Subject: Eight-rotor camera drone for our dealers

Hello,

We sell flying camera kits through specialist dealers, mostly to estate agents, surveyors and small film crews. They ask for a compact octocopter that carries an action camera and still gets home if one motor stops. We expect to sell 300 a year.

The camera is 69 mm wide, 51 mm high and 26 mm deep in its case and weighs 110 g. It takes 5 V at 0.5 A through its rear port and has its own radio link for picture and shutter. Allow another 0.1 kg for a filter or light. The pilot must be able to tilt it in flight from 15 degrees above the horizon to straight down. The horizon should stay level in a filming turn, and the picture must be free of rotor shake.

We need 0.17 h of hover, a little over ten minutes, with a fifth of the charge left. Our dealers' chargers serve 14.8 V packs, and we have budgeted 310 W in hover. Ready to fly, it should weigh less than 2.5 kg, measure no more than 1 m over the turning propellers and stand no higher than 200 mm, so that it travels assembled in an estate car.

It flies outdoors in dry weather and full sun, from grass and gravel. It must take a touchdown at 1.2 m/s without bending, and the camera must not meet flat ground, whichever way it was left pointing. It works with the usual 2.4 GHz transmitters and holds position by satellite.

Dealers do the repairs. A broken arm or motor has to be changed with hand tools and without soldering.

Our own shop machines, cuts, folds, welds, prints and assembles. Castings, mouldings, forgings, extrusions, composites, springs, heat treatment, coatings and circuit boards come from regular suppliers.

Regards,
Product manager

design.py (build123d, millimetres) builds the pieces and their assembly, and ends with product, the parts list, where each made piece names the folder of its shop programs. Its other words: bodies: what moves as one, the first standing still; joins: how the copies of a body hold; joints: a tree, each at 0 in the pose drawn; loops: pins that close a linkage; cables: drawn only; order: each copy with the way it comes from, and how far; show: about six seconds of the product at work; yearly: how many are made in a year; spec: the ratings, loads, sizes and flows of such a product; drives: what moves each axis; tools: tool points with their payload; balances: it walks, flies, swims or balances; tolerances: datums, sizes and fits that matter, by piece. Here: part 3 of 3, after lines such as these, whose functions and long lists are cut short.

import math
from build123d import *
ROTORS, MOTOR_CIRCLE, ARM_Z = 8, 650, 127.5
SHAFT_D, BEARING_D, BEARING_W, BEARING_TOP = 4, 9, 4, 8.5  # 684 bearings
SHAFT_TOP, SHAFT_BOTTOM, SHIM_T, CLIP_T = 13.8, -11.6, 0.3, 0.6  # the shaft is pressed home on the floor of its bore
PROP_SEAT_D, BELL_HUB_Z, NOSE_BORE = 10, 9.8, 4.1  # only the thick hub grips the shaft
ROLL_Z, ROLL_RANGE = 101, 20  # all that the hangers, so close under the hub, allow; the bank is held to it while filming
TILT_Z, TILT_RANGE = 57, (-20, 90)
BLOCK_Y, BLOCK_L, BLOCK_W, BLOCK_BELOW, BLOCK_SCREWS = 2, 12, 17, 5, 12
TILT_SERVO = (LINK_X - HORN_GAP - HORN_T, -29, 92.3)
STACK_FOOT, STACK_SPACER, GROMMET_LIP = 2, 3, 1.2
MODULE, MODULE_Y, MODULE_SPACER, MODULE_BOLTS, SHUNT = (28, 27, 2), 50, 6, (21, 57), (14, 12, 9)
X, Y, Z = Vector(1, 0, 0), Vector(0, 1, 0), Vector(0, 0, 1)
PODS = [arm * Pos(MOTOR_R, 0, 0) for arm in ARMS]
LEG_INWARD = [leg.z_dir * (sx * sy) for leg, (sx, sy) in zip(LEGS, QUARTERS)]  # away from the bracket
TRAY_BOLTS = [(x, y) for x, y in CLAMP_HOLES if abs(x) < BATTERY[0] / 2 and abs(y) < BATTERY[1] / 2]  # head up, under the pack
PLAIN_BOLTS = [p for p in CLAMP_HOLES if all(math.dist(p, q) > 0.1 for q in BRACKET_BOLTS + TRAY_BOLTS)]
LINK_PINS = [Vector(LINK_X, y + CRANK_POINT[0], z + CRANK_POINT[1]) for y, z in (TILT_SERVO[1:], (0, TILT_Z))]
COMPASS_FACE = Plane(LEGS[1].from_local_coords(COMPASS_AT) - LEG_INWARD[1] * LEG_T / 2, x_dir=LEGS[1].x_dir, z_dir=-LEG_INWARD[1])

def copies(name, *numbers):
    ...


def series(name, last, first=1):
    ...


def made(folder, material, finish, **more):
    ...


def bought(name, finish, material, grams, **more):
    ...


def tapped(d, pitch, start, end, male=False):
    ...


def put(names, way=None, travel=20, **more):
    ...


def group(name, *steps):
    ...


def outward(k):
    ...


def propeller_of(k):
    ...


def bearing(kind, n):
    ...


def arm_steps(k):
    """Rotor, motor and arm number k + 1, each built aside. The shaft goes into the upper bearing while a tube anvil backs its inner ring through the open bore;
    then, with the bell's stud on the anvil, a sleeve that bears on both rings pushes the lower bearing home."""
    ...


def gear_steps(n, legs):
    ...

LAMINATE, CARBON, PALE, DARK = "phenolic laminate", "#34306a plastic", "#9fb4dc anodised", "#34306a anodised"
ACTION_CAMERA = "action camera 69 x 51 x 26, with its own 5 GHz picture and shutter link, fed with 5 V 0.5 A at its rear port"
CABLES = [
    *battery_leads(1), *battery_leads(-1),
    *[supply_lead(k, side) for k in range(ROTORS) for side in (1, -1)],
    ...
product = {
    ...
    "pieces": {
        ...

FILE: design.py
        "Tilt link": made("tilt_link", LAMINATE, CARBON),
        "Link screw": {"bought": "ISO7045 M2x4"},
        "Camera pad": made("camera_pad", "foam", "black rubber"),
        "Camera": bought(ACTION_CAMERA, "#aab2dc plastic", "PC", 88),
        "Camera lens": bought(ACTION_CAMERA, "#453d86 plastic", "PC", 17),
        "Lens glass": bought(ACTION_CAMERA, "#14122e plastic", "glass", 3),
        "Camera display": bought(ACTION_CAMERA, "#6f94a4 plastic", "glass", 2),
        "Camera strap": bought("hook-and-loop strap 10 x 300", "black plastic", "fabric", 2),
        "Stack screw": {"bought": "ISO7380 M3x18"},
        "Stack foot": bought("nylon spacer 6 x 3.2 x 2", "white plastic", "PA6", 0.05),
        "Power board": made("power_board", "FR4", "green plastic"),
        "Stack spacer": bought("threaded nylon hexagon spacer M3 x 3", "white plastic", "PA6", 0.1, threads=[tapped(3, 0.5, (0, 0, 0), (0, 0, STACK_SPACER))]),
        "Board grommet": bought("silicone damping grommet M3 for a 4 mm hole", "blue rubber", "silicone", 0.1),
        "Flight board": made("flight_board", "FR4", "green plastic"),
        "Stack nut": {"bought": "ISO10511 M3"},
        "Speed controller": bought("brushless speed controller 14.8 V 30 A, sleeved, with supply leads and MR30 socket", "#23234a plastic", "FR4", 10),
        "Motor plug": bought("MR30 three-pole plug on the motor's leads", "black plastic", "PA6", 1.5),
        "Battery pad": made("battery_pad", "foam", "black rubber"),
        "Battery tray": made("battery_tray", LAMINATE, CARBON),
        "Battery": bought("lithium-ion pack 4S 14.8 V 5000 mAh of four tabless 21700 cells, 70 A, 140 A for 5 s, 86 x 72 x 22, with balance lead, charge protection and thermistor",
                          "#3a4a8a plastic", "PVC", 315),
        "Battery strap": bought("hook-and-loop strap 10 x 250", "black plastic", "fabric", 2),
        "Unit pad": made("unit_pad", "foam", "black rubber"),
        "Module screw": {"bought": "ISO7380 M3x16"},
        "Module spacer": bought("threaded brass hexagon spacer M3 x 6", "brass", "brass C360", 1, threads=[tapped(3, 0.5, (0, 0, 0), (0, 0, MODULE_SPACER))]),
        "Module nut": {"bought": "ISO10511 M3"},
        "Power module": bought("power module 150 A with current shunt, two insulated M3 holes and EC5 socket", "black plastic", "FR4", 24),
        "Battery plug": bought("EC5 plug, 120 A, on the battery's leads", "blue plastic", "PA6", 8),
        "Receiver seat": made("receiver_seat", "PA12", "black plastic"),
        "Compass": bought("three-axis compass module 13 x 13 x 4, cased, with lead, 5 V 10 mA", "black plastic", "ABS", 2),
        "Satellite receiver": bought("satellite receiver 22 x 22 x 8, 5 V 50 mA", "#c9b99a plastic", "FR4", 10),
        "Radio receiver": bought("radio receiver 2.4 GHz with ceramic aerial, 8 channels, serial, with telemetry, 5 V 100 mA", "black plastic", "ABS", 5),
    },
    "bodies": {
        "frame": ["Lower plate-1"],
        **{f"rotor {k + 1}": [f"{name}-{k + 1}" for name in ("Bell", "Magnet ring", "Motor shaft", "Shaft shim", "Shaft clip", "Lock washer", "Propeller nut")]
           + copies("Motor bearing inner ring", k + 1, k + 1 + ROTORS) + [propeller_of(k)] for k in range(ROTORS)},
        "yoke": ["Yoke-1", "Servo output-1", "Spline screw-1", "Roll horn-1", "Roll pivot-1", "Roll clip-1", "Tilt cradle-1", "Servo-2", *series("Horn screw", 2), *copies("Cradle screw", 3, 4),
                 *copies("Servo screw", 3, 4), *series("Hanger", 2), *series("Hanger screw", 4), *series("Tilt housing", 2), *series("Housing screw", 4), *copies("Pivot bearing inner ring", 1, 2),
                 *copies("Pivot bearing outer ring", 3, 4)],
        "cage": ["Cage base-1", "Cage half-1", *series("Tilt pivot", 2), *series("Nut plate", 2), *series("Cage screw", 8), *copies("Pivot bearing inner ring", 3, 4), "Link bush-2", "Link screw-2",
                 "Camera pad-1", "Camera-1", "Camera lens-1", "Lens glass-1", "Camera display-1", "Camera strap-1"],
        "horn": ["Servo output-2", "Spline screw-2", "Tilt horn-1", "Link bush-1", "Link screw-1"],
        "link": ["Tilt link-1"],
    },
    # Screws hold the rest: the arms in their split clamps, plates, brackets and cradles. Every nut has a nylon insert or a lock washer;
    # screws in tapped metal are set with thread-locker, which has no join of its own
    "joins": [
        *[[f"{a}-{n}", f"{b}-{n}", how] for n in range(1, ROTORS + 1) for a, b, how in (
            ("Pod", "Arm", "glue"), ("Arm pin", "Pod", "glue"), ("Wire grommet", "Arm", "snap"), ("Root bush", "Arm", "press"),
            ("Stator", "Motor base", "glue"), ("Magnet ring", "Bell", "glue"), ("Motor shaft", "Bell", "press"), ("Shaft clip", "Motor shaft", "snap"))],
        # Bearings are a light push fit, drawn size on size but for the pivots' seats; shoulders, clips and the pod's floor locate them
        *[[f"Motor bearing {ring} ring-{i + 1}", f"{seat}-{i % ROTORS + 1}", "press"] for i in range(2 * ROTORS) for ring, seat in (("outer", "Motor base"), ("inner", "Motor shaft"))],
        *[[f"Speed controller-{n}", "Lower plate-1", "glue"] for n in range(1, ROTORS + 1)],  # double-sided tape, as on all pads
        *[[catch, other, how] for catch in series("Dome catch", 4) for other, how in (("Dome-1", "glue"), ("Top plate-1", "snap"))],
        *[[f"Skid grommet-{n}", f"Leg-{n}", "snap"] for n in range(1, 5)],
        *[[f"{name}-{n}", f"Skid-{1 if n in (1, 4) else 2}", "press"] for n in range(1, 5) for name in ("Skid grommet", "Skid cap")],  # rubber is drawn as stretched
        *[[f"Skid shoe-{n}", f"Skid-{1 if n in (1, 4) else 2}", "snap"] for n in range(1, 5)],
        *[[f"Pivot bearing outer ring-{n}", seat, "press"] for n, seat in enumerate(("Roll block-1", "Roll block-1", "Tilt housing-1", "Tilt housing-2"), 1)],
        *[[f"Pivot bearing inner ring-{n}", pin, "press"] for n, pin in enumerate(("Roll pivot-1", "Roll pivot-1", "Tilt pivot-1", "Tilt pivot-2"), 1)],
        ["Roll clip-1", "Roll pivot-1", "snap"],
        ["Safety cord-1", "Lower plate-1", "tie"],  # slack in the mount plate's holes
        *[[grommet, "Lower plate-1", "snap"] for grommet in series("Lead grommet", 2)],
        *[[grommet, "Flight board-1", "snap"] for grommet in series("Board grommet", 4)],
        ["Camera lens-1", "Camera-1", "glue"], ["Lens glass-1", "Camera lens-1", "glue"], ["Camera display-1", "Camera-1", "glue"],
        ["Camera pad-1", "Cage base-1", "glue"], ["Camera strap-1", "Camera-1", "tie"], ["Camera strap-1", "Cage base-1", "tie"],
        ["Battery pad-1", "Battery tray-1", "glue"],
        *[[strap, held, "tie"] for strap in series("Battery strap", 2) for held in ("Battery-1", "Battery tray-1", "Top plate-1")],  # both kinds of strap close by hook and loop
        ["Receiver seat-1", "Top plate-1", "glue"],
        *[[f"Unit pad-{n}", other, "glue"] for n, pair in enumerate((("Satellite receiver-1", "Receiver seat-1"), ("Radio receiver-1", "Top plate-1"), ("Compass-1", "Leg-2")), 1) for other in pair],
        ["Battery plug-1", "Power module-1", "press"],  # a plug's sprung contacts grip, not its shell
        *[[f"Motor plug-{n}", f"Speed controller-{n}", "press"] for n in range(1, ROTORS + 1)],
    ],
    "joints": [
        *[{"name": f"rotor {k + 1}", "type": "hinge", "on": "frame", "moves": f"rotor {k + 1}", "at": list(PODS[k].position), "axis": [0, 0, 1]} for k in range(ROTORS)],
        {"name": "roll", "type": "hinge", "on": "frame", "moves": "yoke", "at": [0, BLOCK_Y + BLOCK_L / 2, ROLL_Z], "axis": [0, 1, 0], "range": [-ROLL_RANGE, ROLL_RANGE]},
        {"name": "tilt", "type": "hinge", "on": "yoke", "moves": "cage", "at": [0, 0, TILT_Z], "axis": [1, 0, 0], "range": list(TILT_RANGE)},
        {"name": "tilt horn", "type": "hinge", "on": "yoke", "moves": "horn", "at": list(TILT_SERVO), "axis": [1, 0, 0]},
        {"name": "tilt link", "type": "hinge", "on": "horn", "moves": "link", "at": list(LINK_PINS[0] + X), "axis": [1, 0, 0]},
    ],
    "loops": [{"between": ["link", "cage"], "at": list(LINK_PINS[1] + X), "axis": [1, 0, 0]}],
    # 920 rpm/V is 0.0104 N m per ampere: 0.1 N m at 10 A, 0.15 at 15 A; 10,500 rpm under load on four cells.
    # Four 203 x 76 blades then take 0.135 N m and 14.5 A, and lift 8.5 N a rotor, 3.3 times the weight in all. The tilt servo acts one to one through its link.
    "drives": [
        *[{"joint": f"rotor {n}", "by": [f"Stator-{n}", f"Magnet ring-{n}"], "rated": 0.1, "peak": 0.15, "speed": 63000} for n in range(1, ROTORS + 1)],
        {"joint": "roll", "by": ["Servo-1", "Servo output-1"], "rated": 0.1, "peak": 0.2, "speed": 315},
        {"joint": "tilt", "by": ["Servo-2", "Servo output-2"], "rated": 0.1, "peak": 0.2, "speed": 315},
    ],
    "tools": [{"on": "Cage base-1", "at": [0, 0, TILT_Z], "payload_kg": 0.1}],  # on top of the camera that is drawn
    "balances": True,
    # The bell's grip on its shaft is all that holds the rotor against its thrust.
    "tolerances": {"Bell": {"features": [{"at": [0, 0, (BELL_HUB_Z + SHAFT_TOP) / 2], "size": "H7"}]},
                   "Motor shaft": {"features": [{"at": [SHAFT_D / 2, 0, (BELL_HUB_Z + SHAFT_TOP) / 2], "size": "h6"}]}},
    "cables": CABLES,

    # The hub is built on a flat jig that bears the bolts' heads and the eight pods. The bolts stand up through the lower plate as pilots for the clamps.
    # The roll servo and the roll pivot float in their screw holes: a gauge sets both on the bearings' axis while their screws are drawn.
    # The safety cord is laid over the lower plate before the power board; it is listed where its ends are knotted under the mount plate.
    "order": [
        put("Lower plate-1"),
        put(series("Lead grommet", 2), Z, 8), put(series("Isolator", 4), -Z), put(series("Isolator screw", 4), Z),
        put(series("Stack screw", 4), -Z), put(series("Stack foot", 4), Z), put("Power board-1", Z), put(series("Stack spacer", 4), Z), put(series("Speed controller", ROTORS), Z),
        group("flight controller", put("Flight board-1"), put(series("Board grommet", 4), Z, 8)),
        put("@flight controller", Z), put(series("Stack nut", 4), Z),
        put(series("Leg bracket A", 2) + series("Leg bracket B", 2), -Z), put(series("Bracket bolt", 8) + series("Clamp bolt", len(PLAIN_BOLTS)), -Z, 40),
        put(series("Arm clamp", 2 * ROTORS), Z, 30),
        *[step for k in range(ROTORS) for step in (*arm_steps(k), put(f"@arm {k + 1}", Z, 40), put(f"Motor plug-{k + 1}", path=[list(outward(k + 0.5) * -4.3), [0, 0, 30]]))],
        put(series("Arm clamp", 4 * ROTORS, 2 * ROTORS + 1), Z),
        group("deck", put("Top plate-1"), put(series("Module screw", 2), -Z), put(series("Module spacer", 2), Z)), put("@deck", Z, 40),
        put(series("Bracket nut", 8) + series("Clamp nut", len(PLAIN_BOLTS)), Z),
        *[put(series(name, len(PLAIN_BOLTS + TRAY_BOLTS), len(PLAIN_BOLTS) + 1), way, 35) for name, way in (("Clamp bolt", Z), ("Clamp nut", -Z))],
        put("Power module-1", Z), put(series("Module nut", 2), Z),
        gear_steps(1, (1, 4)), put("@gear 1", (1, 0, -1), 60), gear_steps(2, (2, 3)), put("@gear 2", (-1, 0, -1), 60),
        *[put(copies(name, 2 * n + 1, 2 * n + 2), way * side, 14) for n, way in enumerate(LEG_INWARD) for name, side in (("Leg screw", 1), ("Leg nut", -1))],
        group("cage", put("Cage base-1"), put("Camera pad-1", Z), put("Tilt pivot-1", X), put("Tilt pivot-2", -X), put(series("Nut plate", 2), Z),
              put(copies("Cage screw", 3, 4), X, 8), put(copies("Cage screw", 7, 8), -X, 8),
              put("Cage half-1", Z, 40), put(copies("Cage screw", 1, 2), X, 8), put(copies("Cage screw", 5, 6), -X, 8),
              put(bearing("Pivot", 3), X, 8), put(bearing("Pivot", 4), -X, 8), put("Tilt housing-1", X, 10), put("Tilt housing-2", -X, 10)),
        group("roll bearing", put("Roll block-1"), put(bearing("Pivot", 1), -Y, 8), put(bearing("Pivot", 2), Y, 8)),
        group("tilt drive", put("Tilt cradle-1"), put(["Servo-2", "Servo output-2"], X, 25), put(copies("Servo screw", 3, 4), X, 12),
              put("Tilt horn-1", X, 8), put("Spline screw-2", X, 8)),
        group("mount", put("Roll cradle-1"), put(["Servo-1", "Servo output-1"], Y, 25), put(copies("Servo screw", 1, 2), Y, 12), put("Roll horn-1", Y, 8), put("Spline screw-1", Y, 8),
              put("Yoke-1", Y), put(series("Hanger", 2), Y), put(series("Hanger screw", 4), -Y, 12), put("Roll pivot-1", Y), put(series("Horn screw", 2), Y, 25), put("@roll bearing", Y), put("Roll clip-1", -Z, 10),
              put("@tilt drive", -Y, 45), put(copies("Cradle screw", 3, 4), Y, 25),
              put("Mount plate-1", Z), put(series("Block screw", 2) + copies("Cradle screw", 1, 2), Z),
              put("@cage", Y, 50), put(series("Housing screw", 4), -Y, 15),
              put(series("Link bush", 2), X, 30), put("Tilt link-1", path=[[2, 0, 0], [0, -30, 0]]), put(series("Link screw", 2), X, 30)),
        put("@mount", -Z, 120), put(series("Isolator screw", 8, 5), -Z, 10), put("Safety cord-1", in_place="wound"),
        put(["Camera-1", "Camera lens-1", "Lens glass-1", "Camera display-1"], path=[[0, 0, 3.5], [0, -60, 0]]), put("Camera strap-1", in_place="wound"),
        put("Receiver seat-1", Z), put(series("Unit pad", 2), Z), put(["Satellite receiver-1", "Radio receiver-1"], Z), put("Unit pad-3", COMPASS_FACE.z_dir), put("Compass-1", COMPASS_FACE.z_dir),
        put("Battery tray-1", Z), put("Battery pad-1", Z), put("Battery-1", Z, 30), put(series("Battery strap", 2), in_place="wound"),
        group("dome", put("Dome-1"), put(series("Dome catch", 4), -Z, 40)), put("@dome", Z, 55),
        put([propeller_of(k) for k in range(ROTORS)], Z), put(series("Lock washer", ROTORS), Z), put(series("Propeller nut", ROTORS), Z),
        put("Battery plug-1", Y),
    ],
    "show": [
        {"move": {**{f"rotor {k + 1}": (1, -1)[k % 2] * 360 * turns for k in range(ROTORS)}, "tilt": tilt, "roll": roll}, "seconds": seconds, "steady": True}
        for turns, tilt, roll, seconds in ((1, 0, 0, 1), (4, TILT_RANGE[1], 0, 1.5), (6, 30, ROLL_RANGE, 1), (9, TILT_RANGE[0], -ROLL_RANGE, 1.5), (11, 0, 0, 1))
    ],
    "spec": {"grams": 2100, "volts": 14.8, "watts": 310, "run_hours": 0.17,
             "loads": [{"on": f"Pod-{n}", "newtons": 10, "way": [0, 0, 1]} for n in (1, 2)]},
}
